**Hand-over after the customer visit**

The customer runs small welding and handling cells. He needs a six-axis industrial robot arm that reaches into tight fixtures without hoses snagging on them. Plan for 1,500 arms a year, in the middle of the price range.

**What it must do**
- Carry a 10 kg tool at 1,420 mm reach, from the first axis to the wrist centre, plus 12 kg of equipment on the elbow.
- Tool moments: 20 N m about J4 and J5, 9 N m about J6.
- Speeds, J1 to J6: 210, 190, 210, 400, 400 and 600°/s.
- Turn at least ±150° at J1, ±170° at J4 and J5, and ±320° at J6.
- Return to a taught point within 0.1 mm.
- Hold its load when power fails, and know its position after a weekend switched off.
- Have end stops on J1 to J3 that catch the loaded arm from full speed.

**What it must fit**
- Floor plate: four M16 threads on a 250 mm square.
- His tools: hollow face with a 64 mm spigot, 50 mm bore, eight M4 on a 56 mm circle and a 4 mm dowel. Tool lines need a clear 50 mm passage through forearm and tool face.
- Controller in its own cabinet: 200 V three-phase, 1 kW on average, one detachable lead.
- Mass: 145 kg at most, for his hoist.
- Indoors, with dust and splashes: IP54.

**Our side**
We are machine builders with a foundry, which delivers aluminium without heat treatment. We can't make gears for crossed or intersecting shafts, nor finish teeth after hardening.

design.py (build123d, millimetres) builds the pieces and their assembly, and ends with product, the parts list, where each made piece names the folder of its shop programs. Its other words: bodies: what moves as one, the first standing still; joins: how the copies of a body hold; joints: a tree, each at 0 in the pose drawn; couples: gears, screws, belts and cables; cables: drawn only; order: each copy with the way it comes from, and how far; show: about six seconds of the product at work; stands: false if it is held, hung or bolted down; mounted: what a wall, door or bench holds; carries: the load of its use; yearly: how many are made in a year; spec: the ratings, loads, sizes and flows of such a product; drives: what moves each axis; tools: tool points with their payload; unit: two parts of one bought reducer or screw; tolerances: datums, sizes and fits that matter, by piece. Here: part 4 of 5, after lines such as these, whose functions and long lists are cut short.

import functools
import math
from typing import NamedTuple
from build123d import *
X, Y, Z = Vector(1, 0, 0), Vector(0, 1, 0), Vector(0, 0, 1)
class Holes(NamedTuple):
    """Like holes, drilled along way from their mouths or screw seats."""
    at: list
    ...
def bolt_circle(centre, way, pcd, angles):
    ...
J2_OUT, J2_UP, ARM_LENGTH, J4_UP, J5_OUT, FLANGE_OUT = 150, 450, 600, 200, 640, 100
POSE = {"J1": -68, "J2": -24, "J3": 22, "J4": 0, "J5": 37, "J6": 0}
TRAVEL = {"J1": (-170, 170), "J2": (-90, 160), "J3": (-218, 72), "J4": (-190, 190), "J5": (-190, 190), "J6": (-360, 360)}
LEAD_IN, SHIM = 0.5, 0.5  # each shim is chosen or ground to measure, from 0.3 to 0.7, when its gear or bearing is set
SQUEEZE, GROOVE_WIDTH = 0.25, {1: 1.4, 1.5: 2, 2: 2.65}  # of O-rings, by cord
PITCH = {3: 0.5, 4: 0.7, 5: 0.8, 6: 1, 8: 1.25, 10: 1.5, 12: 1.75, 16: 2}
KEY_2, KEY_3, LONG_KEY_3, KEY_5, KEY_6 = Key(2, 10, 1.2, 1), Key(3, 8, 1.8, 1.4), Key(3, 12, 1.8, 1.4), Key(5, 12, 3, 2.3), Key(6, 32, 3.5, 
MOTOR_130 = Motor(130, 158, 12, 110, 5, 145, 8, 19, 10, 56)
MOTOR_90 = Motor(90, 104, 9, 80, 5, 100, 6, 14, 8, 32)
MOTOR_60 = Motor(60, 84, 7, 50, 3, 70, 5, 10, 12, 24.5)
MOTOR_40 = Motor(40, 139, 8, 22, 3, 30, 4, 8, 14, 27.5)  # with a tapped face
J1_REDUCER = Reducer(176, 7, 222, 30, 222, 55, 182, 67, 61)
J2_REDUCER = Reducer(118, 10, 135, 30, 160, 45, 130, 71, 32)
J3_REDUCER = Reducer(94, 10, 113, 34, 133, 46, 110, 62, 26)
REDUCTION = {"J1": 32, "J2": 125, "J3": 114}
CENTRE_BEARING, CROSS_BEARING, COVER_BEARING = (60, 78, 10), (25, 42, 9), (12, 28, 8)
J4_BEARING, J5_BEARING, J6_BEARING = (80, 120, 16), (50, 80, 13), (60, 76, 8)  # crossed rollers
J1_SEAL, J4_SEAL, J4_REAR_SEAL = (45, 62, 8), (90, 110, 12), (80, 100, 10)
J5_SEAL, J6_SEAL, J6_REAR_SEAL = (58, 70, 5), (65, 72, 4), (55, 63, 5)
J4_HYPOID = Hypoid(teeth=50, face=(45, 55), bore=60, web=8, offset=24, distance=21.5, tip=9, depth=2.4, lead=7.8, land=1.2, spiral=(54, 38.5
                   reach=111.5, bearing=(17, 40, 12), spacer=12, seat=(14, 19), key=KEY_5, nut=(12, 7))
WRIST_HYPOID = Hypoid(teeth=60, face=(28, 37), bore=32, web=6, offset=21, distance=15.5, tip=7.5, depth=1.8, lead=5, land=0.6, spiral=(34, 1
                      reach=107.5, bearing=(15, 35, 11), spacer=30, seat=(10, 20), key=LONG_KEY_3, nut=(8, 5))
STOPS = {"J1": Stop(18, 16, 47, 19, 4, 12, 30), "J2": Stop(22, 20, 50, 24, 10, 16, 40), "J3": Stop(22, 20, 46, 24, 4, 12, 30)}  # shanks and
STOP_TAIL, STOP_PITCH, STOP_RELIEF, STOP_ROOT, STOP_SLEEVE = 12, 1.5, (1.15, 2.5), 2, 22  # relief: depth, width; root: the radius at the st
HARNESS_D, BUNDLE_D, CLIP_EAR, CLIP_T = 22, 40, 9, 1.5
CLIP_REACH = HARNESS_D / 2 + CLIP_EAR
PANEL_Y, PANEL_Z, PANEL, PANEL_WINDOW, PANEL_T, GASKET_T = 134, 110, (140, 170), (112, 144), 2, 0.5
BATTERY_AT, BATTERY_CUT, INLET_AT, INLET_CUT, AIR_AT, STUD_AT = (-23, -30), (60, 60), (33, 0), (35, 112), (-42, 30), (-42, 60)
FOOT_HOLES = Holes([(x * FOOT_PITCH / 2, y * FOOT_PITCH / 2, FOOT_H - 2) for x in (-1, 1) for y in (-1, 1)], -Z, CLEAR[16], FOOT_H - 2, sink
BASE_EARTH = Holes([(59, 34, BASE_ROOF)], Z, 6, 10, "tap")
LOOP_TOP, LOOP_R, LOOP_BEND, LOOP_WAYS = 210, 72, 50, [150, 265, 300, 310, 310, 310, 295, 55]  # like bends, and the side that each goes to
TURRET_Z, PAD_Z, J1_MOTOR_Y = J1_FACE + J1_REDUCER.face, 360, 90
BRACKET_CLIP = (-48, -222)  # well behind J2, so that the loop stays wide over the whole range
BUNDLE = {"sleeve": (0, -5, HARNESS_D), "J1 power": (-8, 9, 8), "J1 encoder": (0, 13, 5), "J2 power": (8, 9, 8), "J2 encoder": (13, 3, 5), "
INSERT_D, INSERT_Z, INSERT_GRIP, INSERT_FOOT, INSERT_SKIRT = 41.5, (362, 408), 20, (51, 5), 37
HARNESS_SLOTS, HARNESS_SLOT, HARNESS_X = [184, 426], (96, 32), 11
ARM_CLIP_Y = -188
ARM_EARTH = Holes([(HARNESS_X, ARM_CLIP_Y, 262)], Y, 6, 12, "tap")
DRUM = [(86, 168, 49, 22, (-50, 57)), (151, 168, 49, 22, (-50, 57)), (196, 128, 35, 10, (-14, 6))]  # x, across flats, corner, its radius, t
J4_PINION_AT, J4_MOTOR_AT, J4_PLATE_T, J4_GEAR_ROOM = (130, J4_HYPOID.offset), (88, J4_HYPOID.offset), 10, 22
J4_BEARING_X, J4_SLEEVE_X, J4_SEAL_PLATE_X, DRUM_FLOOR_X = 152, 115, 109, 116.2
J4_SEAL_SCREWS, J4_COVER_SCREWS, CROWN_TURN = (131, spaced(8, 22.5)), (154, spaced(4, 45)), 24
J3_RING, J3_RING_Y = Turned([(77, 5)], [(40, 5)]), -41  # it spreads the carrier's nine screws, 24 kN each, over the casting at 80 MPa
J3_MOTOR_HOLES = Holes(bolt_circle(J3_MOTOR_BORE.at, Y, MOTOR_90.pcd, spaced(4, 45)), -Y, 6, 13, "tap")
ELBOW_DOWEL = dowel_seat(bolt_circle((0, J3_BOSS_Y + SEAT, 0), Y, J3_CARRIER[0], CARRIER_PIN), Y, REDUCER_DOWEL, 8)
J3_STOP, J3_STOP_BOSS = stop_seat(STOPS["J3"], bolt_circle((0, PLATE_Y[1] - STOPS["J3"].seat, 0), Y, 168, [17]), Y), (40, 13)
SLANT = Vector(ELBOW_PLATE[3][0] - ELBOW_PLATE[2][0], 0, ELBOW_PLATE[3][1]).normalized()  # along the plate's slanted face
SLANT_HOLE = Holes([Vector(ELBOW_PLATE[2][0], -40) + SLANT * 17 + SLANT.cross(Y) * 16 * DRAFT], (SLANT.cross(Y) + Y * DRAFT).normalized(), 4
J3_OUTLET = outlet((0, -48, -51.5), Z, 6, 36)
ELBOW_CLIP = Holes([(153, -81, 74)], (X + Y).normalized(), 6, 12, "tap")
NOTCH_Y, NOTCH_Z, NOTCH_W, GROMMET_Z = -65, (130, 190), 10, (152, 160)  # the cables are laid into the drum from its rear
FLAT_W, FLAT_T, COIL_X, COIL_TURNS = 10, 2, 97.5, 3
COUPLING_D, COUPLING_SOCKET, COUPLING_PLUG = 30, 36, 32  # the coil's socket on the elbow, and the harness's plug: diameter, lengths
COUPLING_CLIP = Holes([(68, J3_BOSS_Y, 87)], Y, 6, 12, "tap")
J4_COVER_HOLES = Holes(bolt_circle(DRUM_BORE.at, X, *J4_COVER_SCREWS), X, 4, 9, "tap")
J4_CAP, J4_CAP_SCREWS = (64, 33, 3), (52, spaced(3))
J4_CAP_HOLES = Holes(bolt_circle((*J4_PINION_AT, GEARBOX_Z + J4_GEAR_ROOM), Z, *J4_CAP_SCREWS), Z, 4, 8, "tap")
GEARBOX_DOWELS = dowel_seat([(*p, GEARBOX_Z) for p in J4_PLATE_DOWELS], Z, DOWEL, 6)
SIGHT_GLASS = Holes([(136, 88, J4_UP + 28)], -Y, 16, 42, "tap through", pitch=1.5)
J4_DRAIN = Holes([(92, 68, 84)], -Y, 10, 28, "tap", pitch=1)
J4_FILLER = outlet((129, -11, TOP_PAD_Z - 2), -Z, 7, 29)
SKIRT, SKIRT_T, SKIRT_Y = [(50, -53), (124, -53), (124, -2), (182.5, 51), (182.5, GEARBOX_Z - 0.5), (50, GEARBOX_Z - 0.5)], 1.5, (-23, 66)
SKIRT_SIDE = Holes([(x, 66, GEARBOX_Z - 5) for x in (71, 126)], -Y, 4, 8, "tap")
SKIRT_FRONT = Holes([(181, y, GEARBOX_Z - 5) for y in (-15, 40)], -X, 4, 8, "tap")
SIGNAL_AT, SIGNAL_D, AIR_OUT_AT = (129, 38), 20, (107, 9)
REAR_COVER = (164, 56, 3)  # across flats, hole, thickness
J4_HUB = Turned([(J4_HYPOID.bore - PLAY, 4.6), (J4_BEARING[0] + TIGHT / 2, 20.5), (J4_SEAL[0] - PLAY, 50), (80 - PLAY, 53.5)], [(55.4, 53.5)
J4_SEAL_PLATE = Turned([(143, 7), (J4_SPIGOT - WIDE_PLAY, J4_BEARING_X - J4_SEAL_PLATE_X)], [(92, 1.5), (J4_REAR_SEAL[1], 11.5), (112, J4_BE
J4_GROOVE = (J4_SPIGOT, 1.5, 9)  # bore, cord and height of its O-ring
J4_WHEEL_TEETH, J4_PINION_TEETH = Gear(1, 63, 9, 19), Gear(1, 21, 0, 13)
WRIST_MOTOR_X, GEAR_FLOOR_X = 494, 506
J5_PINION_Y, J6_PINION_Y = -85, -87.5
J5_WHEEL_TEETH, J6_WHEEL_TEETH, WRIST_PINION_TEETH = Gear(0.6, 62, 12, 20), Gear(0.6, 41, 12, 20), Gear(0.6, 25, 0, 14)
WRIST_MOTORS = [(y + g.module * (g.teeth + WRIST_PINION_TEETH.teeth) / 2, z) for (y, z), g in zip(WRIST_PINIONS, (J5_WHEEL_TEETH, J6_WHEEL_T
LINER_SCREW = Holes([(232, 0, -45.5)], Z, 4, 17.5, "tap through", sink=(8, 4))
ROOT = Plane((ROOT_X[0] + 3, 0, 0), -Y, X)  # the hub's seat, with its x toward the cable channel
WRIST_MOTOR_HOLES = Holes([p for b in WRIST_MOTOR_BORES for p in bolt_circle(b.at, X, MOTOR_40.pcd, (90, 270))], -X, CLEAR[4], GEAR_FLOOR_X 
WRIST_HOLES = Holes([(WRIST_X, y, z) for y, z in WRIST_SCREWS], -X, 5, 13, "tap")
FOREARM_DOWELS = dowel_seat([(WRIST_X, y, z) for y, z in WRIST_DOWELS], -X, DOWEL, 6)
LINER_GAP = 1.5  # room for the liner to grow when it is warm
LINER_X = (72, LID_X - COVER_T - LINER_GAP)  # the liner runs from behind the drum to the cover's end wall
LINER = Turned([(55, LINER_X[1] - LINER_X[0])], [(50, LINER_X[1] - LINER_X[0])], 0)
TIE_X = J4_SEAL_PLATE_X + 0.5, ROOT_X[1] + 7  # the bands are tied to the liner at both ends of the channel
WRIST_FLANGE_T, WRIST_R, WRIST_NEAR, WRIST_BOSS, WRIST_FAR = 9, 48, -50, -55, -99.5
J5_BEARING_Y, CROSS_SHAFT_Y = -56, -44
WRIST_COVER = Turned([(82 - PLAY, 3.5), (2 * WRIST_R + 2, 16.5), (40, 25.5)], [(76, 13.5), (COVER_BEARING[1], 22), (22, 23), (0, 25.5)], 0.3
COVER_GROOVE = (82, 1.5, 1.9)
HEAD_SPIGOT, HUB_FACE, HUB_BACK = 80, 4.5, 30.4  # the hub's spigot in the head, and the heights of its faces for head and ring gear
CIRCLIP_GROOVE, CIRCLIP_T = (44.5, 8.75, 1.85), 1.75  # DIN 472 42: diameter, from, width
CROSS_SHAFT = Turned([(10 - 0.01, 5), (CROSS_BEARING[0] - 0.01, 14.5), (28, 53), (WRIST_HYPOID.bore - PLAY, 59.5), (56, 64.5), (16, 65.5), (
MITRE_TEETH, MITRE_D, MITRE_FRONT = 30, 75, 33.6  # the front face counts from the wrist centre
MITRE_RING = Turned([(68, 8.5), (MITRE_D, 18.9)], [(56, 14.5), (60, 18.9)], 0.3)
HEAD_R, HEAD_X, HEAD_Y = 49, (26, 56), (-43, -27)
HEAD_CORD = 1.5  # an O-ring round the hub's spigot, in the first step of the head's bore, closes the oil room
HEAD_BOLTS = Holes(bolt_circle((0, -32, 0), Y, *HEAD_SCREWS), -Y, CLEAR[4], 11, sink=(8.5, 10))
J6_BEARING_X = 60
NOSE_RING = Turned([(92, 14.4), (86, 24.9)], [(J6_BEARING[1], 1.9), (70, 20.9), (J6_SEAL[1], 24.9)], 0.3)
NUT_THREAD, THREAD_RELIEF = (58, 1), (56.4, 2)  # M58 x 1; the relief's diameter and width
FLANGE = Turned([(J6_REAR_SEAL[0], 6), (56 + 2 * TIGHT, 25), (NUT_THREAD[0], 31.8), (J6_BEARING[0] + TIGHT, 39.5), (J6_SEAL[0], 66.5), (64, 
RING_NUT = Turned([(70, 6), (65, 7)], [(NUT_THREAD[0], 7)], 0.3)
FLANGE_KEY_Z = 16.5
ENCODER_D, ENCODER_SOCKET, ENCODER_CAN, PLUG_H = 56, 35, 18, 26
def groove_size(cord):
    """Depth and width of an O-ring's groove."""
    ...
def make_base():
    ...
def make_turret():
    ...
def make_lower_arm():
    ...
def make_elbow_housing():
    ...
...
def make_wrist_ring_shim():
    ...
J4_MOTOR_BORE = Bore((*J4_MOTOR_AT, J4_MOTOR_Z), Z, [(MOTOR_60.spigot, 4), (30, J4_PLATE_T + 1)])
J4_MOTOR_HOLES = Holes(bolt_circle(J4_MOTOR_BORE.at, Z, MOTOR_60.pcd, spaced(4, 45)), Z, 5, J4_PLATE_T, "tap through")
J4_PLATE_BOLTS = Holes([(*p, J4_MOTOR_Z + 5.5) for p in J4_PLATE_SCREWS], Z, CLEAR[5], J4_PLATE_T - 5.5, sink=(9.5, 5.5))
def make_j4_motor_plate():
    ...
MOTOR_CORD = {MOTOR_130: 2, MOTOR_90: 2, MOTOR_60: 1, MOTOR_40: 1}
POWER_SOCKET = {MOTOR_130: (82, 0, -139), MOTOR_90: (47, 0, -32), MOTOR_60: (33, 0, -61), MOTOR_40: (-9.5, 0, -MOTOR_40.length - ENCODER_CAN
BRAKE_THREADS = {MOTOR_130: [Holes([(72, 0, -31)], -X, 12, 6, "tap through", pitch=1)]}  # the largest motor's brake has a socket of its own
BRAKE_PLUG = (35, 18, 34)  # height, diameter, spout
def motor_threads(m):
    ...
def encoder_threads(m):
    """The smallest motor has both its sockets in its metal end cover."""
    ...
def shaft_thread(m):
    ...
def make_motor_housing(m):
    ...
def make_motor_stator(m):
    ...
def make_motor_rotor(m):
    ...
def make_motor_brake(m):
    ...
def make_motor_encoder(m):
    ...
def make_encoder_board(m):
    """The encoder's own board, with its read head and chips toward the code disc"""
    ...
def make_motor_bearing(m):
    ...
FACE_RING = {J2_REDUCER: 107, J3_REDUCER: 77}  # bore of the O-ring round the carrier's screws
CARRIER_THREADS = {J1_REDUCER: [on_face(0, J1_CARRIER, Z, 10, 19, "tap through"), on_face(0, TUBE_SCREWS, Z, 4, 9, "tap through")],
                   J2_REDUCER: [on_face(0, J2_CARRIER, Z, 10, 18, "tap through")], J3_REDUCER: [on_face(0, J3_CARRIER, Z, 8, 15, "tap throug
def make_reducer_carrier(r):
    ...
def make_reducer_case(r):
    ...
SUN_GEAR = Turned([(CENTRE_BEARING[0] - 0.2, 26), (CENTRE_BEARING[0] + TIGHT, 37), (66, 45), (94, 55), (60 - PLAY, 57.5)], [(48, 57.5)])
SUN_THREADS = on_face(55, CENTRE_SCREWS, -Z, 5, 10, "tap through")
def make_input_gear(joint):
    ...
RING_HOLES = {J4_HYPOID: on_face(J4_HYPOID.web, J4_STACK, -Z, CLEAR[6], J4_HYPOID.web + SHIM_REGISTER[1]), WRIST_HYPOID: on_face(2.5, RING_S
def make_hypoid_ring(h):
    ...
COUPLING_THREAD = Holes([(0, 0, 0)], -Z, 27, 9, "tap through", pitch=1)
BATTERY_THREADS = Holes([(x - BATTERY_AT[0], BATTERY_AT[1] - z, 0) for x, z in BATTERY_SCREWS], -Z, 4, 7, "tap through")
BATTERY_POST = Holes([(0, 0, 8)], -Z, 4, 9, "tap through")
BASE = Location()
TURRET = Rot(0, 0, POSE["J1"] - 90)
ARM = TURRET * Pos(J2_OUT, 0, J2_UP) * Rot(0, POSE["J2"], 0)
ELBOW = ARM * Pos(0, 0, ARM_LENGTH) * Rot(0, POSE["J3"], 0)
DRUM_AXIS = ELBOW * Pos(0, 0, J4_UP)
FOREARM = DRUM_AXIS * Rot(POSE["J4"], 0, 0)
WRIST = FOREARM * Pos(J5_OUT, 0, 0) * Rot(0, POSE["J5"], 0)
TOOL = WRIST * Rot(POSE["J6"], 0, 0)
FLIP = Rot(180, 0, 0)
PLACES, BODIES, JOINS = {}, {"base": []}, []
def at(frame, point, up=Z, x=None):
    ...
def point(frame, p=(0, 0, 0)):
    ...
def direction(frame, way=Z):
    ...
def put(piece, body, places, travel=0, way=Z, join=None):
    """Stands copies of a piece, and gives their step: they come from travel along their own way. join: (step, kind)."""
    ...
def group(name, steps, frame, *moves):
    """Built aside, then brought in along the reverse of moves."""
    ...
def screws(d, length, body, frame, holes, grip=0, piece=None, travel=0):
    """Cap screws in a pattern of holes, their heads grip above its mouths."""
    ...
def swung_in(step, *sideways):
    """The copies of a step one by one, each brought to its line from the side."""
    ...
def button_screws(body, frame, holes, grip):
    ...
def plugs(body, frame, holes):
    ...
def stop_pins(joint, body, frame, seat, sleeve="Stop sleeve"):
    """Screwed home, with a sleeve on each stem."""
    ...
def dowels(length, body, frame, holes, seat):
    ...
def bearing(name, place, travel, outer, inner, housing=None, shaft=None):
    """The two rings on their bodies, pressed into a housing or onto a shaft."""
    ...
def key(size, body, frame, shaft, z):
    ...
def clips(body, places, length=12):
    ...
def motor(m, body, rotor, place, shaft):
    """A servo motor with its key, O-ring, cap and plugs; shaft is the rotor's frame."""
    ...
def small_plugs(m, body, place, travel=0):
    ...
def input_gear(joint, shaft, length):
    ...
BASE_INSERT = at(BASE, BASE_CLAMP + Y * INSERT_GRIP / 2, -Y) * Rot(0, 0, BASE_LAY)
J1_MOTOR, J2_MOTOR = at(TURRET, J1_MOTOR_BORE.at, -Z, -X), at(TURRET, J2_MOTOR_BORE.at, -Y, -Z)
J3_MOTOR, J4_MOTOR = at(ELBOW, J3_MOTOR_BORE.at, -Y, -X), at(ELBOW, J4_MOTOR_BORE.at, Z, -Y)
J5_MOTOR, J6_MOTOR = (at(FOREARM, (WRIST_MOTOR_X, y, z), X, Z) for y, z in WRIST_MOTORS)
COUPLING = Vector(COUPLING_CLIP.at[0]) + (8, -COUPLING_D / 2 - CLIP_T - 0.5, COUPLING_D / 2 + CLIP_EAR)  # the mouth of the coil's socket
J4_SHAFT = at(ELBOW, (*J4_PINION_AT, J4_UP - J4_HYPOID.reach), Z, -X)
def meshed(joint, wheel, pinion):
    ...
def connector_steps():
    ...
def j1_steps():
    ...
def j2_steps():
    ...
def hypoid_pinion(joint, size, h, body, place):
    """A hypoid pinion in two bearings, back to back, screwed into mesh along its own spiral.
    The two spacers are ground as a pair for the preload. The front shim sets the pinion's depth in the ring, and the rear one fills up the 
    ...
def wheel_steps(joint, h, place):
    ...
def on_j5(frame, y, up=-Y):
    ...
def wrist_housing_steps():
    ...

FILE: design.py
def j5_steps():
    """The hub goes in from one side with its bearing and ring gear, and the cross shaft from the other. The shim under each ring sets its backlash."""
    fixed, crossed, back = FOREARM * Pos(J5_OUT, 0, 0), WRIST * Rot(0, POSE["J6"] + 180 / MITRE_TEETH, 0), Pos(0, 0, -SHIM)
    retainer, hub, cross, cover = on_j5(fixed, WRIST_NEAR), on_j5(WRIST, HEAD_Y[0] + HUB_FACE), on_j5(crossed, CROSS_SHAFT_Y), on_j5(fixed, WRIST_FAR + WRIST_COVER.outside[0][1])
    ring_5, ring_6 = on_j5(WRIST, J5_PINION_Y + WRIST_HYPOID.distance), on_j5(crossed, J6_PINION_Y - WRIST_HYPOID.distance, Y) * Rot(0, 0, 180)
    mitre, clip, bolts = on_j5(crossed, CROSS_SHAFT_Y - CROSS_SHAFT.outside[0][1], Y), hub * Pos(0, 0, CIRCLIP_GROOVE[1]), RING_HOLES[WRIST_HYPOID]
    seal = [ring := put("J5 retainer", "forearm", retainer), put("J5 lip seal", "forearm", retainer, -15, join=(ring, "press"))]
    spindle = [seat := put("J5 hub", "wrist", hub), *[dowels(length, "wrist", hub, h, seat) for length, h in zip((12, 10), J5_HUB_DOWELS)],
               bearing("Cross shaft bearing", clip * Pos(0, 0, CIRCLIP_T + SHIM), -40, "wrist", "cross shaft"), put("Mitre shim", "wrist", clip * Pos(0, 0, CIRCLIP_T), -20),
               put("Circlip", "wrist", clip, -20), *group("J5 retainer", seal, FOREARM, -Y * 40), bearing("J5 bearing", on_j5(fixed, J5_BEARING_Y), 30, "forearm", "wrist", shaft=seat),
               put("Wrist ring shim", "wrist", ring_5 * back, 20), put("Wrist hypoid ring", "wrist", ring_5, 20), screws(4, 8, "wrist", ring_5, bolts)]
    shaft = [spine := put("Cross shaft", "cross shaft", cross), *[dowels(length, "cross shaft", cross, h, spine) for length, h in zip((12, 10), CROSS_SHAFT_DOWELS)],
             put("Wrist ring shim", "cross shaft", ring_6 * back, 70), put("Wrist hypoid ring", "cross shaft", ring_6, 70), screws(4, 8, "cross shaft", ring_6, bolts),
             bearing("Cover bearing", cross * Pos(0, 0, CROSS_SHAFT.outside[-2][1]), 20, "forearm", "cross shaft", shaft=spine)]
    lid = [put("Wrist cover", "forearm", cover), put("Wrist cover O-ring", "forearm", cover * Pos(0, 0, COVER_GROOVE[2]), -15),
           put("Preload shim", "forearm", cover * Pos(0, 0, WRIST_COVER.inside[1][1]) * back, -30)]
    return [*group("J5 hub", spindle, FOREARM, Y * 50), screws(3, 8, "forearm", retainer, J5_RETAINER_BOLTS), *group("cross shaft", shaft, FOREARM, -Y * 80),
            *group("wrist cover", lid, FOREARM, -Y * 30), screws(3, 20, "forearm", cover, WRIST_COVER_BOLTS),
            put("Mitre gear", "cross shaft", mitre, 30), screws(4, 20, "cross shaft", mitre, MITRE_BOLTS)]


def j6_steps():
    """The nut clamps the flange in its bearing. The hollow gear is keyed and pressed on behind it, against the shim that sets its mesh."""
    on_j6 = lambda frame, x, up=X: at(frame, (x, 0, 0), up)
    carrier, nose = on_j6(WRIST, HEAD_X[1] - 3), on_j6(WRIST, J6_BEARING_X + J6_BEARING[2] - NOSE_RING.inside[0][1])
    spindle, nut = on_j6(TOOL, FLANGE_OUT - FLANGE.outside[-1][1]), J6_BEARING_X - RING_NUT.outside[-1][1]
    output = [flange := put("Tool flange", "flange", spindle), bearing("J6 bearing", on_j6(WRIST, J6_BEARING_X), -50, "wrist", "flange", shaft=flange),
              put("Ring nut", "flange", on_j6(TOOL, nut), -40), put("J6 bearing housing", "wrist", carrier, -50), put("Hollow mitre shim", "flange", on_j6(TOOL, nut, -X), 40),
              key(LONG_KEY_3, "flange", spindle, MITRE_RING.inside[0][0], FLANGE_KEY_Z), put("Hollow mitre gear", "flange", on_j6(TOOL, nut - SHIM, -X), 50, join=(flange, "press"))]
    seal = [ring := put("Nose ring", "wrist", nose), put("J6 lip seal", "wrist", nose * Pos(0, 0, NOSE_RING.outside[-1][1]) * FLIP, -15, join=(ring, "press"))]
    return [put("Wrist head O-ring", "wrist", on_j5(WRIST, HEAD_Y[0] + GROOVE_WIDTH[HEAD_CORD] / 2), -20),
            head := put("Wrist head", "wrist", WRIST, 30, Y), screws(4, 16, "wrist", WRIST, HEAD_BOLTS), put("J6 rear lip seal", "wrist", on_j6(WRIST, HEAD_X[0] + 2), 40, join=(head, "press")),
            *group("J6 output", output, WRIST, X * 50), screws(3, 12, "wrist", carrier, J6_HOUSING_BOLTS), *group("nose", seal, WRIST, X * 50), screws(3, 20, "wrist", nose, NOSE_BOLTS)]


def forearm_steps():
    steps, end = [beam := put("Forearm", "forearm", FOREARM)], MOTOR_40.shoulder + WRIST_PINION_TEETH.end
    for joint, place, wheel, inward in (("J6", J6_MOTOR, J6_WHEEL_TEETH, Z * 10), ("J5", J5_MOTOR, J5_WHEEL_TEETH, -Z * 2.8)):
        rotor, shaft = f"{joint} rotor", place * Rot(0, 0, 90) * meshed(joint, wheel, WRIST_PINION_TEETH)
        drive = [*motor(MOTOR_40, "forearm", rotor, place, shaft), put("Wrist motor pinion", rotor, shaft * Pos(0, 0, MOTOR_40.shoulder), 20),
                 put("Washer M3", rotor, shaft * Pos(0, 0, end), 10), put("Cap screw M3x8", rotor, shaft * Pos(0, 0, end + 1), 20)]
        steps += [*group(f"{joint} motor", drive, FOREARM, -X * 34, inward, Y * 36, inward.normalized() * 5, Y * 104)]
        steps += [{"put": plug["put"], "path": [direction(FOREARM, move) for move in (-X * 10, inward, Y * 140)]}
                  for plug in small_plugs(MOTOR_40, "forearm", place)[::1 if inward.Z > 0 else -1]]
    return steps + [put("Seal washer", "forearm", [at(FOREARM, p, X) for p in WRIST_MOTOR_HOLES.at], 30), screws(4, 20, "forearm", FOREARM, WRIST_MOTOR_HOLES, 1),
                    dowels(12, "forearm", FOREARM, FOREARM_DOWELS, beam), *group("wrist housing", wrist_housing_steps(), FOREARM, X * 40),
                    screws(5, 20, "forearm", FOREARM, WRIST_HOLES, WRIST_FLANGE_T, travel=170), *j5_steps(), *j6_steps()]

def j4_steps():
    on_j4 = lambda frame, x, up=X: at(frame, (x, 0, 0), up, -Y)
    hub, sleeve, ring = on_j4(FOREARM, ROOT.origin.X - J4_HUB.outside[-1][1]), on_j4(FOREARM, J4_SLEEVE_X), on_j4(FOREARM, J4_BEARING_X - SHIM, -X)
    plate = at(DRUM_AXIS, (J4_SEAL_PLATE_X, 0, 0), X) * Rot(0, 0, CROWN_TURN)
    shaft, end = at(ELBOW, J4_MOTOR_BORE.at) * meshed("J4", J4_WHEEL_TEETH, J4_PINION_TEETH), MOTOR_60.shoulder + J4_PINION_TEETH.end
    spindle = [seat := put("J4 hub", "forearm", hub), *[dowels(12, "forearm", hub, h, seat) for h in J4_HUB_DOWELS],
               bearing("J4 bearing", on_j4(DRUM_AXIS, J4_BEARING_X), -30, "elbow", "forearm", shaft=seat),
               put("J4 ring shim", "forearm", ring * Pos(0, 0, -SHIM), 20), put("J4 hypoid ring", "forearm", ring, 20), put("J4 sleeve", "forearm", sleeve, -20)]
    partition = [seat := put("J4 seal plate", "elbow", plate), put("J4 rear lip seal", "elbow", plate * Pos(0, 0, J4_SEAL_PLATE.inside[0][1]), 50, join=(seat, "press")),
                 put("J4 O-ring", "elbow", plate * Pos(0, 0, J4_GROOVE[2]), 50)]
    steps = [housing := put("Elbow housing", "elbow", ELBOW), dowels(16, "elbow", ELBOW, ELBOW_DOWEL, housing), dowels(12, "elbow", ELBOW, GEARBOX_DOWELS, housing),
             *group("J4 hub", spindle, ELBOW, -X * 130),
             *group("J4 seal plate", partition, ELBOW, -X * 80), screws(4, 10, "elbow", plate, J4_SEAL_PLATE_HOLES),
             put("J4 lip seal", "elbow", on_j4(DRUM_AXIS, DRUM[2][0] - 0.5, -X), -30, join=(housing, "press")),
             *group("forearm", forearm_steps(), FOREARM, X * 50), screws(6, 100, "forearm", sleeve, J4_SLEEVE_HOLES),
             *hypoid_pinion("J4", "J4", J4_HYPOID, "elbow", J4_SHAFT), put("J4 bearing plate", "elbow", ELBOW * Pos(*J4_PINION_AT, J4_CAP_HOLES.at[0].Z - J4_CAP[2]), -40),
             screws(4, 10, "elbow", ELBOW, J4_CAP_HOLES, J4_CAP[2]), *wheel_steps("J4", J4_HYPOID, J4_SHAFT)]
    drive = [*motor(MOTOR_60, "elbow", "J4 rotor", J4_MOTOR, shaft), put("J4 motor pinion", "J4 rotor", shaft * Pos(0, 0, MOTOR_60.shoulder), 30),
             put("Washer M4", "J4 rotor", shaft * Pos(0, 0, end), 10), put("Cap screw M4x10", "J4 rotor", shaft * Pos(0, 0, end + 1), 20),
             put("J4 motor plate", "elbow", ELBOW, 50), screws(5, 16, "elbow", ELBOW, J4_MOTOR_HOLES, MOTOR_60.flange)]
    steps += [*group("J4 motor", drive, ELBOW, -Z * 130), screws(5, 16, "elbow", ELBOW, J4_PLATE_BOLTS, travel=150), *small_plugs(MOTOR_60, "elbow", J4_MOTOR, 70)]
    # The wrist motors' cables go through the open bore with their plugs on, and are laid into the channel; then the liner shuts them in.
    rear = on_j4(DRUM_AXIS, DRUM[0][0] - REAR_COVER[2])
    steps += [put("Grommet", "elbow", ELBOW * Pos(0, NOTCH_Y, GROMMET_Z[0]), -30, X, join=(housing, "press")), liner := put("Liner", "forearm", on_j4(FOREARM, LINER_X[0]), -360),
              screws(4, 20, "forearm", FOREARM, LINER_SCREW),
              *[{**put("Cable tie", "forearm", on_j4(FOREARM, x), join=(liner, "clamp")), "in_place": "tied"} for x in TIE_X],
              put("V-ring", "forearm", on_j4(FOREARM, LINER_X[1] + LINER_GAP, -X), -20, join=(liner, "press")),
              put("Forearm gasket", "forearm", FOREARM, 90, Y), {**put("Forearm cover", "forearm", FOREARM), "path": [direction(FOREARM, move) for move in (Y * 6, X * 2, Y * 90)]},
              screws(4, 12, "forearm", FOREARM, LID_BOLTS), screws(4, 12, "forearm", FOREARM, PANEL_BOLTS),
              put("J4 rear cover", "elbow", rear, -20), screws(4, 10, "elbow", ELBOW, J4_COVER_HOLES, REAR_COVER[2]), put("V-ring", "forearm", rear * FLIP, 20, join=(liner, "press"))]
    signal, air = (at(ELBOW, (x, SKIRT_Y[1] + SKIRT_T, z), Y) for x, z in (SIGNAL_AT, AIR_OUT_AT))
    skirt = [put("J4 motor cover", "elbow", ELBOW), put("Signal socket", "elbow", signal, 20), put("Lock nut M20", "elbow", signal * Pos(0, 0, -SKIRT_T) * FLIP, 20),
             put("Air port", "elbow", air, 20), put("Lock nut M12", "elbow", air * Pos(0, 0, -SKIRT_T) * FLIP, 20)]
    return steps + [*group("J4 motor cover", skirt, ELBOW, Y * 110), button_screws("elbow", ELBOW, SKIRT_SIDE, SKIRT_T), button_screws("elbow", ELBOW, SKIRT_FRONT, SKIRT_T),
                    put("Button screw M4x8", "elbow", at(ELBOW, SLANT_HOLE.at[0], -SLANT_HOLE.way, SLANT), 20),
                    put("Oil sight glass", "elbow", at(ELBOW, SIGHT_GLASS.at[0], Y), 20), *[plugs("elbow", ELBOW, h) for h in (J4_DRAIN, J4_FILLER[0], J3_OUTLET[0])],
                    *stop_pins("J3", "elbow", ELBOW, J3_STOP), *clips("elbow", [at(ELBOW, ELBOW_CLIP.at[0], -ELBOW_CLIP.way, Z)]), *coupling_steps()]


def coupling_steps():
    """The coil is unplugged here, and changed without the rest of the harness."""
    foot, mouth = at(ELBOW, COUPLING_CLIP.at[0], -Y, Z), at(ELBOW, COUPLING, X)
    return [clip := put("Coupling clip", "elbow", foot, 30), put("Coil socket", "elbow", mouth, -40, join=(clip, "clamp")),
            screws(6, 12, "elbow", ELBOW, COUPLING_CLIP, CLIP_T), {**put("Coil plug", "elbow", mouth), "path": [direction(ELBOW, move) for move in (X * 12, -Y * 60)]}]


def j3_steps():
    drive = motor(MOTOR_90, "elbow", "J3 rotor", J3_MOTOR, J3_MOTOR) + input_gear("J3", J3_MOTOR, 70)
    ring = at(ELBOW, (0, J3_RING_Y + J3_RING_HOLES.depth, 0), -Y)
    return [*group("upper arm", j4_steps(), ELBOW, Y * 60), put("J3 pressure ring", "elbow", ring, -60), screws(8, 35, "elbow", ring, J3_RING_HOLES),
            *group("J3 motor", drive, ELBOW, Y * 130), screws(6, 20, "elbow", ELBOW, J3_MOTOR_HOLES, MOTOR_90.flange)]


OUTWARD = [(x, y, 0) for x, y, _ in FOOT_HOLES.at]
ORDER = [*j1_steps(), *j2_steps(), *j3_steps(), *connector_steps(), *swung_in(put("Washer M16", "base", [Pos(p) for p in FOOT_HOLES.at], 20), *OUTWARD),
         *swung_in(screws(16, 40, "base", BASE, FOOT_HOLES, 3, piece="Floor bolt"), *OUTWARD)]
FLOOR_BOLTS = [f"Floor bolt-{k + 1}" for k in range(len(OUTWARD))]

# ================================================================ parts list
YELLOW, RED, BLACK = "#f5c800 paint", "#c8202a plastic", "blackened steel"
CAST, BAR, SHEET, SHAFT, GEAR_STEEL = "aluminium A356", "aluminium 6061-T6", "aluminium 5052-H32", "alloy steel 42CrMo4", "case-hardening steel 16MnCr5"
MADE = {
    "Base": ("cast iron", "#2b2c2d paint"), "Turret": ("cast iron", YELLOW), "Lower arm": (CAST, YELLOW), "Elbow housing": (CAST, YELLOW),
    "Forearm": (CAST, YELLOW), "Forearm cover": (CAST, YELLOW), "Wrist housing": (CAST, YELLOW), "Wrist head": (CAST, YELLOW),
    "Large encoder cap": ("PBT-GF30", RED), "Small encoder cap": ("PBT-GF30", RED),
    "Connector plate": ("steel DC01", "#2b2c2d paint"), "Connector gasket": ("rubber NBR", "black rubber"), "Harness bracket": ("mild steel S235", YELLOW),
    "J4 motor cover": ("structural steel S355", YELLOW), "J4 rear cover": (SHEET, YELLOW), "Wrist cover": (BAR, YELLOW), "Cable post": ("mild steel S235", YELLOW),
    "J4 bearing plate": ("mild steel S235", BLACK), "Wrist bearing plate": ("structural steel S355", BLACK), "J4 motor plate": (BAR, YELLOW),
    "Cable tube": ("steel C45", BLACK), "Stop dog": (SHAFT, YELLOW), "J4 hub": (SHAFT, BLACK), "J4 sleeve": (SHAFT, BLACK),
    "J4 seal plate": (BAR, "aluminium"), "Liner": ("acetal (POM)", "black plastic"), "J5 retainer": (BAR, YELLOW), "J5 hub": (SHAFT, YELLOW),
    "Cable bracket": ("mild steel S235", BLACK), "Cross shaft": (SHAFT, "steel"), "J6 bearing housing": (BAR, YELLOW),
    "Nose ring": ("steel C45", BLACK), "Tool flange": (SHAFT, BLACK),
    "Centre gear": (GEAR_STEEL, "steel"), "J1 pinion": (GEAR_STEEL, "steel"), "J4 spur gear": (GEAR_STEEL, "steel"), "J4 motor pinion": (GEAR_STEEL, "steel"),
    "J5 spur gear": (GEAR_STEEL, "steel"), "J6 spur gear": (GEAR_STEEL, "steel"), "Wrist motor pinion": (GEAR_STEEL, "steel"),
    **{f"{joint} stop pin": (SHAFT, BLACK) for joint in STOPS}, "J3 pressure ring": (SHAFT, BLACK), "Forearm gasket": ("foam", "black rubber"),
    "Ring nut": ("steel C45", BLACK), "Wrist ring shim": ("spring steel", "ground steel"),
    "J4 inner spacer": ("steel C45", "steel"), "J4 outer spacer": ("steel C45", "steel"), "Wrist inner spacer": ("steel C45", "steel"), "Wrist outer spacer": ("steel C45", "steel"),
}
CUT_THREADS = {piece: {"threads": [{"male": male, "d": NUT_THREAD[0], "pitch": NUT_THREAD[1], "from": [0, 0, start], "to": [0, 0, end]}]}
               for piece, male, start, end in (("Tool flange", True, FLANGE.outside[1][1], FLANGE.outside[2][1] - THREAD_RELIEF[1]), ("Ring nut", False, 0, RING_NUT.inside[0][1]))}
CUT_THREADS |= {f"{joint} stop pin": {"threads": [{"male": True, "d": stop.thread, "pitch": STOP_PITCH, "from": [0, 0, 0], "to": [0, 0, STOP_TAIL - STOP_RELIEF[1]]}]}
                for joint, stop in STOPS.items()}


def bought(name, grams, finish="steel", material="steel", tapped=(), stud=None, **more):
    """stud: (diameter, pitch, length) of a male thread that points to -z."""
    threads = [{"male": False, "d": h.d, "pitch": h.pitch or PITCH[h.d], "from": list(p), "to": list(Vector(p) + h.way * h.depth)} for h in tapped for p in h.at]
    if stud:
        threads.append({"male": True, "d": stud[0], "pitch": stud[1], "from": [0, 0, stud[3] if stud[3:] else 0], "to": [0, 0, -stud[2]]})
    return {"bought": name, "grams": grams, "finish": finish, "material": material, **({"threads": threads} if threads else {}), **more}


def motor_pieces(m, name, grams):
    parts = {"housing": (0.24, "black paint", "aluminium", motor_threads(m)), "stator": (0.35, "copper"), "rotor": (0.24, "steel", "steel", shaft_thread(m)),
             "bearing": (0.01,), "brake": (0.12, BLACK), "encoder": (0.028, "black paint", "aluminium", encoder_threads(m)),
             "encoder board": (0.002, "green plastic", "FR4")}
    return {f"Motor {m.frame} {part}": bought(name, round(share * grams), *look) for part, (share, *look) in parts.items()}


def reducer_pieces(joint, r, torque, grams, gear, gear_grams, tapped=()):
    name = f"cycloidal reducer {r.flange} with main bearings and input gear, {REDUCTION[joint]} to 1, {torque} N m"
    return {f"{joint} reducer case": bought(name, round(0.7 * grams), BLACK),
            f"{joint} reducer carrier": bought(name, round(0.3 * grams), BLACK, tapped=CARRIER_THREADS[r]), f"{joint} {gear}": bought(name, gear_grams, tapped=tapped)}


def hypoid_pieces(size, h, ring_grams, pinion_grams):
    name, (d, more), seat = f"hypoid gear set, case-hardened lapped pair, {h.teeth} and 2 teeth, offset {h.offset}", h.nut, h.seat[1]
    return {f"{size} hypoid ring": bought(name, ring_grams), f"{size} hypoid pinion": bought(name, pinion_grams, stud=(d, PITCH[d], seat + more, 1 - seat))}


def bearing_pieces(piece, kind, size, rating, grams):
    name = f"{kind} {size[0]} x {size[1]} x {size[2]}, static {rating} kN"
    return {f"{piece} {ring} ring": bought(name, round(grams * share), "ground steel", "bearing steel") for ring, share in (("outer", 0.55), ("inner", 0.45))}


LIP_SEALS = {"J1": (J1_SEAL, 24), "J4": (J4_SEAL, 75), "J4 rear": (J4_REAR_SEAL, 55), "J5": (J5_SEAL, 11), "J6": (J6_SEAL, 6), "J6 rear": (J6_REAR_SEAL, 7)}
SPIGOTS = {"J1": (J1_REDUCER.spigot, 2), "J2": (J2_REDUCER.spigot, 2), "J3": (J3_REDUCER.spigot, 2), "J4": J4_GROOVE[:2], "Wrist cover": COVER_GROOVE[:2],
           **{f"Motor {m.frame}": (m.spigot, cord) for m, cord in MOTOR_CORD.items()}}
O_RINGS = {**{name: (d - 2 * groove_size(cord)[0], cord) for name, (d, cord) in SPIGOTS.items()},
           "J2 carrier": (FACE_RING[J2_REDUCER], 2), "J3 carrier": (FACE_RING[J3_REDUCER], 2), "Cable tube": (J1_SEAL[0], 2), "Wrist head": (HEAD_SPIGOT - 0.5, HEAD_CORD)}
SHIMS = {"J4 pinion": (32, 40), "J4 ring": (J4_BEARING[0], 90), "Wrist pinion": (28, 35), "Mitre": (35, 42), "Hollow mitre": (56, 70), "Preload": (22, 28)}
BOUGHT = {
    **motor_pieces(MOTOR_130, "AC servo motor 130, 200 V 2.5 kW, 6 N m, 4000 rpm, with brake 8 N m, shaft seal and absolute encoder", 9600),
    **motor_pieces(MOTOR_90, "AC servo motor 90, 200 V 1 kW, 2.4 N m, 4000 rpm, with brake 3 N m, shaft seal and absolute encoder", 3400),
    **motor_pieces(MOTOR_60, "AC servo motor 60, 200 V 400 W, 0.76 N m, 5000 rpm, with brake 1.2 N m, shaft seal and absolute encoder", 1300),
    **motor_pieces(MOTOR_40, "AC servo motor 40, 200 V 330 W, 0.64 N m, 5000 rpm, with brake 0.7 N m, shaft seal and absolute encoder", 980),
    **reducer_pieces("J1", J1_REDUCER, 490, 14000, "sun gear", 800, [SUN_THREADS]),
    **reducer_pieces("J2", J2_REDUCER, 600, 7000, "input gear", 300),
    **reducer_pieces("J3", J3_REDUCER, 245, 3800, "input gear", 220),
    **hypoid_pieces("J4", J4_HYPOID, 490, 200),
    **hypoid_pieces("Wrist", WRIST_HYPOID, 180, 135),
    **{piece: bought(f"mitre gear set, case-hardened matched pair, {MITRE_TEETH} teeth, module {MITRE_D / MITRE_TEETH:g}, bores ground, lapped on arbors of their fits", grams)
       for piece, grams in (("Mitre gear", 237), ("Hollow mitre gear", 200))},
    **bearing_pieces("Centre bearing", "thin section ball bearing", CENTRE_BEARING, 11.4, 105),
    **bearing_pieces("J4 bearing", "crossed roller bearing", J4_BEARING, 42.1, 700),
    **bearing_pieces("J5 bearing", "crossed roller bearing", J5_BEARING, 20.9, 270),
    **bearing_pieces("J6 bearing", "slim crossed roller bearing", J6_BEARING, 7.5, 94),
    **bearing_pieces("J4 pinion bearing", "angular contact ball bearing, 40 degrees,", J4_HYPOID.bearing, 5.5, 65),
    **bearing_pieces("Wrist pinion bearing", "angular contact ball bearing, 40 degrees,", WRIST_HYPOID.bearing, 4.6, 45),
    **bearing_pieces("Cross shaft bearing", "angular contact ball bearing, 25 degrees,", CROSS_BEARING, 4.5, 42),
    **bearing_pieces("Cover bearing", "angular contact ball bearing, 25 degrees,", COVER_BEARING, 2.7, 22),
    **{f"{name} lip seal": bought("rotary shaft seal {} x {} x {}, type A, nbr".format(*size), grams, "black rubber", "rubber NBR") for name, (size, grams) in LIP_SEALS.items()},
    **{f"{name} O-ring": {"bought": f"ORING {bore:g}x{cord:g}"} for name, (bore, cord) in O_RINGS.items()},
    **{piece: {"bought": "ISO4762 " + piece.split()[-1], "finish": BLACK} for piece in PLACES if piece.startswith("Cap screw")},
    **{piece: {"bought": "ISO2338 " + piece.split()[-1]} for piece in PLACES if piece.startswith("Dowel")},
    **{f"Key {k.width}x{k.length}": bought(f"parallel key DIN 6885 A {k.width} x {k.width} x {k.length}", round(k.width ** 2 * k.length * 0.0074, 1))
       for k in (KEY_2, KEY_3, LONG_KEY_3, KEY_5, KEY_6)},
    **{f"{name} shim": bought(f"ground steel shim ring {bore} x {d}, chosen from 0.3 to 0.7 in steps of 0.01", round((d ** 2 - bore ** 2) * 0.0031, 1)) for name, (bore, d) in SHIMS.items()},
    "Floor bolt": bought("floor anchor screw M16, hexagon socket 14", 105, BLACK, stud=(16, 2, FOOT_HOLES.depth + 3)),
    "Washer M16": {"bought": "ISO7089 M16", "finish": BLACK},
    "Button screw M4x8": {"bought": "ISO7380 M4x8", "finish": BLACK},
    "Nylon-insert nut M6": {"bought": "ISO7040 M6"}, "Nut M4": {"bought": "ISO4032 M4"}, "Nut M6": {"bought": "ISO4032 M6"},
    "Earth screw": {"bought": "ISO4762 M6x10", "finish": "zinc steel"}, "Serrated washer M6": bought("serrated lock washer DIN 6798 A M6", 0.4),
    "Seal washer": bought("copper sealing ring DIN 7603 A 4 x 8 x 1", 0.3, "copper", "copper"),
    "Earth lug": bought("crimped ring terminal DIN 46234 M6, for the earth wire", 2, "tin", "copper"),
    "Grommet": bought("slit rubber cable entry grommet for two flat cables", 2, "black rubber", "rubber NBR"),
    "V-ring": bought("V-ring seal VA-55, nbr", 6, "black rubber", "rubber NBR"), "Cable tie": bought("cable tie 4.8 x 250", 1.5, "black plastic", "PA6", flexible=True),
    "Bundle insert": bought("slit cable clamp insert for six lines, with skirt, nbr", 26, "black rubber", "rubber NBR"),
    "Base insert": bought("slit cable clamp insert for six lines, nbr", 18, "black rubber", "rubber NBR"),
    "Tube bush": bought("push-in rubber edge bush for a 40 mm bore", 3, "black rubber", "rubber NBR"),
    "Thin nut M8": {"bought": "ISO4035 M8"}, "Thin nut M12": {"bought": "ISO4035 M12"}, "Washer M3": bought("mudguard washer 3.2 x 12 x 1", 0.8),
    "Washer M4": bought("large washer ISO7093 M4, 12 x 1", 0.8), "Washer M8": bought("thick hardened washer DIN 6340 M8, 23 x 4", 11),
    "Circlip": bought("circlip for a bore, DIN 472, 42 x 1.75", 5.4, BLACK, "spring steel", flexible=True),
    "Lubricant plug": bought("taper screw plug DIN906 M10x1, hexagon socket 5", 3.5, BLACK, stud=(10, 1, 6)),
    "Oil sight glass": bought("oil sight glass M16x1.5", 9, "black paint", "aluminium", stud=(16, 1.5, 9)),
    "Wrist sight glass": bought("oil sight glass M10x1", 3, "aluminium", "aluminium", stud=(10, 1, 6)),
    **{piece: bought(f"polyurethane buffer sleeve {STOP_SLEEVE} x {stop.sleeve} for a {stop.stem} mm pin, 90 Shore A", grams, "dark grey plastic", "rubber")
       for piece, stop, grams in (("Stop sleeve", STOPS["J1"], 8), ("J2 stop sleeve", STOPS["J2"], 6))},
    "Eye bolt": bought("lifting eye bolt DIN 580 M8", 60, YELLOW, stud=(8, 1.25, 13)),
    "Harness clip": bought("P-clip 22 x 15, rubber lined", 16, "zinc steel"), "Bundle clip": bought("P-clip 40 x 15, rubber lined", 26, "zinc steel"),
    "Encoder plug": bought("M12 plug, A-coded, 8 poles, shielded, 30 V 2 A, IP67", 18, "black plastic", "PA6", stud=(12, 1, 7)),
    "M12 power plug": bought("M12 power plug, M-coded, 5 poles and earth, 630 V 8 A, IP67", 22, "black plastic", "PA6", stud=(12, 1, 7)),
    "Coil socket": bought("keyed socket M27 with side outlet, 28 poles, shielded, 250 V 8 A, IP67", 55, "black plastic", "PA6", [COUPLING_THREAD]),
    "Coil plug": bought("keyed in-line plug M27, 28 poles, shielded, 250 V 8 A, IP67", 55, "black plastic", "PA6", stud=(27, 1, 7)),
    "Coupling clip": bought("P-clip 30 x 15, rubber lined", 20, "zinc steel"),
    "Large power plug": bought("keyed angled motor power plug with split backshell, 500 V 46 A, IP67", 140, "black plastic", "aluminium", stud=(20, 1, 5)),
    "Small power plug": bought("keyed angled motor power and brake plug, 500 V 20 A, IP67", 50, "black plastic", "aluminium", stud=(20, 1, 5)),
    "Brake plug": bought("keyed angled motor brake plug, 2 poles, 24 V 4 A, IP67", 35, "black plastic", "aluminium", stud=(12, 1, 5)),
    "Signal socket": bought("24-pole tool signal socket with dust cap, M20", 40, "white plastic", "aluminium", stud=(20, 1.5, 8)),
    "Air port": bought("bulkhead air port Rc 1/4 for 6 mm tube, M12", 22, "white plastic", "brass", stud=(12, 1, 8)),
    "Lock nut M20": bought("lock nut M20x1.5", 5, "nickel", "brass", [Holes([(0, 0, 0)], Z, 20, 3, pitch=1.5)]),
    "Lock nut M12": bought("lock nut M12x1", 3, "nickel", "brass", [Holes([(0, 0, 0)], Z, 12, 3, pitch=1)]),
    "Inlet connector": bought("keyed modular multipole connector, size 24 B, 9 power poles 500 V 40 A, 24 poles 250 V 10 A, 50 signal poles and earth", 430, "grey plastic", "aluminium"),
    "Battery case": bought("panel battery case for 4 C cells, with contacts, resettable fuse and brass inserts", 70, "black plastic", "ABS", [BATTERY_THREADS, BATTERY_POST]),
    "Battery lid": bought("panel battery case for 4 C cells, with contacts, resettable fuse and brass inserts", 12, "black plastic", "ABS"),
    "Cell": bought("alkaline cell LR14 1.5 V, encoder backup", 65),
}


def lead(d, finish, *runs):
    """A cable through runs of (body, frame, point, direction, point, direction, ...)."""
    through = [[body, point(frame, p), direction(frame, Vector(way).normalized())] for body, frame, *run in runs for p, way in zip(run[::2], run[1::2])]
    return {"d": d, "finish": finish, "through": through}


def hinge(name, on, moves, frame, way=Z):
    travel = {"range": [end - POSE[name] for end in TRAVEL[name]]} if name in TRAVEL else {}
    return {"name": name, "type": "hinge", "on": on, "moves": moves, "at": point(frame), "axis": direction(frame, way), **travel}


def inlet_pin(x, z):
    return INLET_AT[0] + x, PANEL_Y + GASKET_T - 22, PANEL_Z + z


def j1_loop():
    """The bundle's frames from the base's clamp round the loop and up the cable tube, each with its share of J1's twist."""
    bend, rise = LOOP_R * math.radians(LOOP_BEND), INSERT_Z[1] - INSERT_GRIP - LOOP_TOP
    twisted = lambda below: TURRET * Rot(0, 0, -POSE["J1"] * below / (rise + bend * len(LOOP_WAYS)))
    frame, frames = Pos(0, 0, LOOP_TOP), []
    for k, way in enumerate(LOOP_WAYS):
        frames.insert(0, ("base", frame * twisted(rise + k * bend)))
        frame = frame * Rot(0, 0, way) * Pos(LOOP_R, 0, 0) * Rot(0, -LOOP_BEND, 0) * Pos(-LOOP_R, 0, 0) * Rot(0, 0, -way)
    return frames + [("turret", TURRET * Pos(0, 0, LOOP_TOP + rise))]


def through_j1(name, finish, start, *runs):
    """From the connector plate through the base's clamp, round the loop, through the turret's clamp, and on."""
    x, y, d = BUNDLE[name]
    return lead(d, finish, ("base", BASE, *start), ("base", BASE_INSERT, (x, y, 0), Z, (x, y, INSERT_GRIP), Z),
                *[(body, frame, (x, y, 0), Z) for body, frame in j1_loop()], ("turret", TURRET, (x, y, INSERT_Z[1]), Z), *runs)


def branch(across, up):
    """Where a line leaves the sleeve at the elbow, and its direction."""
    return BRANCH + ELBOW_CLIP.way * across + Z * up, INWARD


def wrist_cable(across, layer, end):
    """From the coupling up through the drum's notch, inward round the coil, and along the channel to a plug. across, layer: its place in the two bands.
    A flat cable is drawn along its middle, by its thickness"""
    x, wall, liner = COIL_X - across, layer - NOTCH_Y, LINER.outside[0][0] / 2 + FLAT_T + layer
    tail, steps, coil = COUPLING + (14 - COUPLING_SOCKET - across, -layer, COUPLING_D / 2), 8 * COIL_TURNS, []
    for k in range(steps):
        p, = bolt_circle((x, 0, 0), X, 2 * (wall + (liner - wall) * k / steps), [180 - 45 * k])
        coil += [p, p.cross(X)]
    return lead(FLAT_T, SHEATH, ("elbow", ELBOW, tail, Z, (76, -wall - 6, 139 + across), (1, 0.4, 0), (x, -wall, GROMMET_Z[0]), Z, (x, -wall, GROMMET_Z[1] + 12), Z),
                ("elbow", DRUM_AXIS, *coil[:steps]),
                ("forearm", FOREARM, *coil[steps:], (TIE_X[0] + 3, -liner, across), X, (TIE_X[1] + 7, -liner, across), X, end, X))


HARNESS_Y, CLIP_H = ARM_CLIP_Y - HARNESS_D / 2 - CLIP_T - 0.5, HARNESS_D / 2 + CLIP_T + 0.5
INWARD, TURRET_CLIP = Z.cross(ELBOW_CLIP.way), Vector(*BRACKET_CLIP, PAD_Z - CLIP_H) + Y * CLIP_REACH
BRANCH = Vector(ELBOW_CLIP.at[0]) - ELBOW_CLIP.way * CLIP_H + Z * CLIP_REACH + INWARD * 8  # the sleeve's end, behind the elbow's clip
SHEATH, SLEEVE, EARTH_WIRE = "black rubber", "#77797b rubber", "green plastic"
ELBOW_LOOP = ("elbow", ELBOW, (19, -225, -17), (-0.25, -1, 0.9), (25, -274, 13), (0.55, -1, 0.5), (116, -299, 48), (1, 0.6, 0.35), (174, -202, 66), (0.3, 1, 0.15),
              BRANCH - INWARD * 22, INWARD)
WRIST_PLUGS = [(WRIST_MOTOR_X + POWER_SOCKET[MOTOR_40][2] - PLUG_H, y, z + k * POWER_SOCKET[MOTOR_40][0]) for y, z in WRIST_MOTORS for k in (-1, 1)]
BRAKE_SPOUT = Vector(BRAKE_THREADS[MOTOR_130][0].at[0]) + (BRAKE_PLUG[0], 0, -BRAKE_PLUG[2])
CABLES = [
    through_j1("sleeve", SLEEVE, (inlet_pin(1, 40), -Y),
               ("turret", TURRET, (-68, -20, 474), (-1, -0.35, 0), (-121, -66, 410), (-0.15, -0.35, -1), (-121, -136, 346), -Y, TURRET_CLIP - X * 8, X, TURRET_CLIP + X * 8, X),
               ("lower arm", ARM, (-12, HARNESS_Y, -9), (1, 0, 1.5), (HARNESS_X, HARNESS_Y, 92), Z, (HARNESS_X, HARNESS_Y, 118), Z, (HARNESS_X, -154, 245), Z,
                (HARNESS_X, -154, 365), Z, (HARNESS_X, HARNESS_Y, 494), Z, (HARNESS_X, HARNESS_Y, 518), Z),
               (*ELBOW_LOOP, BRANCH, INWARD)),
    lead(29, SLEEVE, ("lower arm", ARM, (HARNESS_X, HARNESS_Y, 524), Z), ELBOW_LOOP),  # the wrap that guards the loop
    through_j1("J1 power", SHEATH, (inlet_pin(8, 8), -Y),
               ("turret", TURRET, (-38, 13, 436), -X, (-72, 18, 404), (-0.4, 0.2, -1), (-112, 50, 372), (-1, 0.8, 0), (-141, 84, 408), (0.1, 0.2, 1), (-118, 90, 460), Z)),
    through_j1("J1 encoder", SHEATH, (inlet_pin(-2, 23), -Y),
               ("turret", TURRET, (0, 13, 440), Z, (-44, 24, 516), (-0.7, 0.5, 0.7), (-85, 68, 541), (0.1, 1, 0.2), (-61, 90, 544), X)),
    through_j1("J2 power", SHEATH, (inlet_pin(-11, 11), -Y),
               ("turret", TURRET, (36, 15, 435), X, (65, 17, 404), (0.2, 0, -1), (92, 18, 358), (1, 0.1, -0.9), (150, 70, 332), Y)),
    through_j1("J2 encoder", SHEATH, (inlet_pin(-13, 36), -Y),
               ("turret", TURRET, (13, 3, 420), Z, (43, 12, 446), (1, 0.2, 0), (73, 20, 412), (0.15, 0.2, -1), (86, 36, 374), (0.4, 0.7, -0.6),
                (118, 130, 354), (0.4, 1, 0), (150, 154, 389), Z)),
    through_j1("air", "blue plastic", ((AIR_AT[0], PANEL_Y + GASKET_T + PANEL_T - 8, PANEL_Z + AIR_AT[1]), -Y,
                                        (-14, 92, 156), (1, -0.1, 0.6), (30, 96, 175), X, (52, 87, 154), (0, -0.7, -1)),
               ("turret", TURRET, (-40, 2, 431), -X, (-90, 2, 400), (-1, 0, -0.9), (-146, 2, 382), -X, (-174, -24, 400), (0, -1, 0.9), (-146, -56, 432), (1, -0.5, 0),
                (-121, -66, 410), (-0.15, -0.35, -1))),
    lead(4, SHEATH, ("turret", TURRET, (*BUNDLE["J1 power"][:2], INSERT_Z[1]), Z, (-62, 26, 484), (-1, 0.3, 0), (-124, 58, 458), (-0.3, 1, -0.4)), ("turret", J1_MOTOR, BRAKE_SPOUT, Z)),
    lead(4, SHEATH, ("turret", TURRET, (92, 18, 358), (1, 0.1, -0.9), (112, 38, 350), (0.3, 1, 0), (131, 54, 346), X), ("turret", J2_MOTOR, BRAKE_SPOUT, Z)),
    lead(7, SHEATH, ("elbow", ELBOW, *branch(0, -3), (84, -73, 88), -X, (20, -71, 86), -X, (-64, -62, 44), (-0.3, 0, -1), (-61, -21, 0), Y)),
    lead(5, SHEATH, ("elbow", ELBOW, *branch(-7, -1), (84, -80, 90), -X, (20, -78, 90), -X, (-60, -56, 66), (-0.2, 0.8, -1), (-52, 30, 20), (0, 1, -0.4),
                     (-86, 78, 2), (0, 1, -0.1), (-61, 102, 0), X)),
    lead(4.5, SHEATH, ("elbow", ELBOW, *branch(-3, -5), (111, -76, 60), (-0.2, 0, -1), (104, -79, -9), (-0.4, 0, -1), (88, -52, -36), (0, 1, -0.1), (88, -31, -37), Y)),

    lead(6, SHEATH, ("elbow", ELBOW, *branch(0, -7), (107, -71, 58), (-0.2, 0, -1), (102, -76, 16), (-0.4, 0, -1), (88, -53, -5), Y, (88, -35, -5), Y)),
    lead(7, SHEATH, ("elbow", ELBOW, *branch(4, -5), (92, -90, 63), (-0.2, -0.5, -1), (109, -93, 28), (1, 0.6, -0.6), (140, -44, 35), (0.1, 1, 0.3),
                     (SIGNAL_AT[0], 59.5, SIGNAL_AT[1]), Y)),
    lead(6, "blue plastic", ("elbow", ELBOW, *branch(7, 1), (93, -81, 66), (0, -0.4, -1), (117, -81, 33), (1, 0.6, -0.4), (131, -50, 32), Y,
                             (130, 0, 28), (-0.1, 1, -0.2), (122, 33, 18), (-0.2, 1, -0.2), (AIR_OUT_AT[0], 59.5, AIR_OUT_AT[1]), (-0.5, 1, 0))),
    *[lead(d, SHEATH, ("elbow", ELBOW, *branch(y, z + 4), COUPLING + (COUPLING_PLUG, y + 2, z - 6), -X))
      for d, y, z in ((4.5, -2.5, 4.5), (6, -3, -1), (4.5, 2.5, 4.5), (6, 3, -1))],  # encoder and power of J5, then of J6
    *[wrist_cable(across * FLAT_W / 2, layer * FLAT_T / 2, end) for (across, layer), end in zip(((1, 1), (1, -1), (-1, 1), (-1, -1)), WRIST_PLUGS)],
    lead(4, SHEATH, ("base", BASE, (BATTERY_AT[0] + BATTERY_CUT[0] / 2 - 0.5, 94, PANEL_Z + BATTERY_AT[1]), X, inlet_pin(-6, BATTERY_AT[1]), Y)),  # both poles of the cells
    lead(4, EARTH_WIRE, ("base", BASE, inlet_pin(13, 52), -Y, (54, 88, 176), (0, -1, 1), Vector(BASE_EARTH.at[0]) + (0, 18, -3.4), -Y)),
    lead(3, EARTH_WIRE, ("base", BASE, inlet_pin(-12, 52), -Y, (7, 99, PANEL_Z + 58), (-1, 0, 0.3), (-8, 115, PANEL_Z + STUD_AT[1]), (-0.1, 1, 0),
                         (STUD_AT[0] + 18, PANEL_Y + GASKET_T - 3.4, PANEL_Z + STUD_AT[1]), -X)),
    lead(3, EARTH_WIRE, ("lower arm", ARM, (HARNESS_X, HARNESS_Y, 118), Z, Vector(ARM_EARTH.at[0]) - (0, 3.4, 18), Z)),
]


def copies(piece, shape):
    return [place * shape for place in PLACES[piece]]


if __name__ == "__main__":
    assembly = Compound(children=[
        *copies("Base", make_base()),  # Base
        *copies("Turret", make_turret()),  # Turret
        *copies("Lower arm", make_lower_arm()),  # Lower arm
        *copies("Elbow housing", make_elbow_housing()),  # Elbow housing
        *copies("Forearm", make_forearm()),  # Forearm
        *copies("Forearm cover", make_forearm_cover()),  # Forearm cover
        *copies("Wrist housing", make_wrist_housing()),  # Wrist housing
        *copies("Wrist head", make_wrist_head()),  # Wrist head
        *copies("Large encoder cap", make_large_encoder_cap()),  # Large encoder cap
        *copies("Small encoder cap", make_small_encoder_cap()),  # Small encoder cap
        *copies("Connector plate", make_connector_plate()),  # Connector plate
        *copies("Connector gasket", make_connector_gasket()),  # Connector gasket
        *copies("Harness bracket", make_harness_bracket()),  # Harness bracket
        *copies("J4 motor cover", make_j4_motor_cover()),  # J4 motor cover
        *copies("J4 rear cover", make_j4_rear_cover()),  # J4 rear cover
        *copies("Wrist cover", make_wrist_cover()),  # Wrist cover
        *copies("Cable post", make_cable_post()),  # Cable post
        *copies("J1 stop pin", make_j1_stop_pin()),  # J1 stop pin
        *copies("J2 stop pin", make_j2_stop_pin()),  # J2 stop pin
        *copies("J3 stop pin", make_j3_stop_pin()),  # J3 stop pin
        *copies("J3 pressure ring", make_j3_pressure_ring()),  # J3 pressure ring
        *copies("Forearm gasket", make_forearm_gasket()),  # Forearm gasket
        *copies("Ring nut", make_ring_nut()),  # Ring nut
        *copies("Wrist ring shim", make_wrist_ring_shim()),  # Wrist ring shim
        *copies("J4 inner spacer", make_j4_inner_spacer()),  # J4 inner spacer
        *copies("J4 outer spacer", make_j4_outer_spacer()),  # J4 outer spacer
        *copies("Wrist inner spacer", make_wrist_inner_spacer()),  # Wrist inner spacer
        *copies("Wrist outer spacer", make_wrist_outer_spacer()),  # Wrist outer spacer
        *copies("J4 bearing plate", make_j4_bearing_plate()),  # J4 bearing plate
        *copies("Wrist bearing plate", make_wrist_bearing_plate()),  # Wrist bearing plate
        *copies("J4 motor plate", make_j4_motor_plate()),  # J4 motor plate
        *copies("Cable tube", make_cable_tube()),  # Cable tube
        *copies("Stop dog", make_stop_dog()),  # Stop dog
        *copies("J4 hub", make_j4_hub()),  # J4 hub
        *copies("J4 sleeve", make_j4_sleeve()),  # J4 sleeve
        *copies("J4 seal plate", make_j4_seal_plate()),  # J4 seal plate
        *copies("Liner", make_liner()),  # Liner
        *copies("J5 retainer", make_j5_retainer()),  # J5 retainer
        *copies("J5 hub", make_j5_hub()),  # J5 hub
        *copies("Cable bracket", make_cable_bracket()),  # Cable bracket
        *copies("Cross shaft", make_cross_shaft()),  # Cross shaft
        *copies("J6 bearing housing", make_j6_bearing_housing()),  # J6 bearing housing
        *copies("Nose ring", make_nose_ring()),  # Nose ring
        *copies("Tool flange", make_tool_flange()),  # Tool flange
        *copies("Centre gear", make_centre_gear()),  # Centre gear
        *copies("J1 pinion", make_j1_pinion()),  # J1 pinion
        *copies("J4 spur gear", make_j4_spur_gear()),  # J4 spur gear
        *copies("J4 motor pinion", make_j4_motor_pinion()),  # J4 motor pinion
        *copies("J5 spur gear", make_j5_spur_gear()),  # J5 spur gear
        *copies("J6 spur gear", make_j6_spur_gear()),  # J6 spur gear
        *copies("Wrist motor pinion", make_wrist_motor_pinion()),  # Wrist motor pinion
        *copies("Mitre gear", make_mitre_gear()),  # Mitre gear
        *copies("Hollow mitre gear", make_hollow_mitre_gear()),  # Hollow mitre gear
        *copies("Motor 130 housing", make_motor_housing(MOTOR_130)),  # Motor 130 housing
        *copies("Motor 130 stator", make_motor_stator(MOTOR_130)),  # Motor 130 stator
        *copies("Motor 130 rotor", make_motor_rotor(MOTOR_130)),  # Motor 130 rotor
        *copies("Motor 130 bearing", make_motor_bearing(MOTOR_130)),  # Motor 130 bearing
        *copies("Motor 130 brake", make_motor_brake(MOTOR_130)),  # Motor 130 brake
        *copies("Motor 130 encoder", make_motor_encoder(MOTOR_130)),  # Motor 130 encoder
        *copies("Motor 130 encoder board", make_encoder_board(MOTOR_130)),  # Motor 130 encoder board
        *copies("Motor 90 housing", make_motor_housing(MOTOR_90)),  # Motor 90 housing
        *copies("Motor 90 stator", make_motor_stator(MOTOR_90)),  # Motor 90 stator
        *copies("Motor 90 rotor", make_motor_rotor(MOTOR_90)),  # Motor 90 rotor
        *copies("Motor 90 bearing", make_motor_bearing(MOTOR_90)),  # Motor 90 bearing
        *copies("Motor 90 brake", make_motor_brake(MOTOR_90)),  # Motor 90 brake
        *copies("Motor 90 encoder", make_motor_encoder(MOTOR_90)),  # Motor 90 encoder
        *copies("Motor 90 encoder board", make_encoder_board(MOTOR_90)),  # Motor 90 encoder board
        *copies("Motor 60 housing", make_motor_housing(MOTOR_60)),  # Motor 60 housing
        *copies("Motor 60 stator", make_motor_stator(MOTOR_60)),  # Motor 60 stator
        *copies("Motor 60 rotor", make_motor_rotor(MOTOR_60)),  # Motor 60 rotor
        *copies("Motor 60 bearing", make_motor_bearing(MOTOR_60)),  # Motor 60 bearing
        *copies("Motor 60 brake", make_motor_brake(MOTOR_60)),  # Motor 60 brake
        *copies("Motor 60 encoder", make_motor_encoder(MOTOR_60)),  # Motor 60 encoder
        *copies("Motor 60 encoder board", make_encoder_board(MOTOR_60)),  # Motor 60 encoder board
        *copies("Motor 40 housing", make_motor_housing(MOTOR_40)),  # Motor 40 housing
        *copies("Motor 40 stator", make_motor_stator(MOTOR_40)),  # Motor 40 stator
        *copies("Motor 40 rotor", make_motor_rotor(MOTOR_40)),  # Motor 40 rotor
        *copies("Motor 40 bearing", make_motor_bearing(MOTOR_40)),  # Motor 40 bearing
        *copies("Motor 40 brake", make_motor_brake(MOTOR_40)),  # Motor 40 brake
        *copies("Motor 40 encoder", make_motor_encoder(MOTOR_40)),  # Motor 40 encoder
        *copies("Motor 40 encoder board", make_encoder_board(MOTOR_40)),  # Motor 40 encoder board
        *copies("J1 reducer case", make_reducer_case(J1_REDUCER)),  # J1 reducer case
        *copies("J1 reducer carrier", make_reducer_carrier(J1_REDUCER)),  # J1 reducer carrier
        *copies("J1 sun gear", turned(SUN_GEAR, SUN_THREADS)),  # J1 sun gear
        *copies("J2 reducer case", make_reducer_case(J2_REDUCER)),  # J2 reducer case
        *copies("J2 reducer carrier", make_reducer_carrier(J2_REDUCER)),  # J2 reducer carrier
        *copies("J2 input gear", make_input_gear("J2")),  # J2 input gear
        *copies("J3 reducer case", make_reducer_case(J3_REDUCER)),  # J3 reducer case
        *copies("J3 reducer carrier", make_reducer_carrier(J3_REDUCER)),  # J3 reducer carrier
        *copies("J3 input gear", make_input_gear("J3")),  # J3 input gear
        *copies("J4 hypoid ring", make_hypoid_ring(J4_HYPOID)),  # J4 hypoid ring
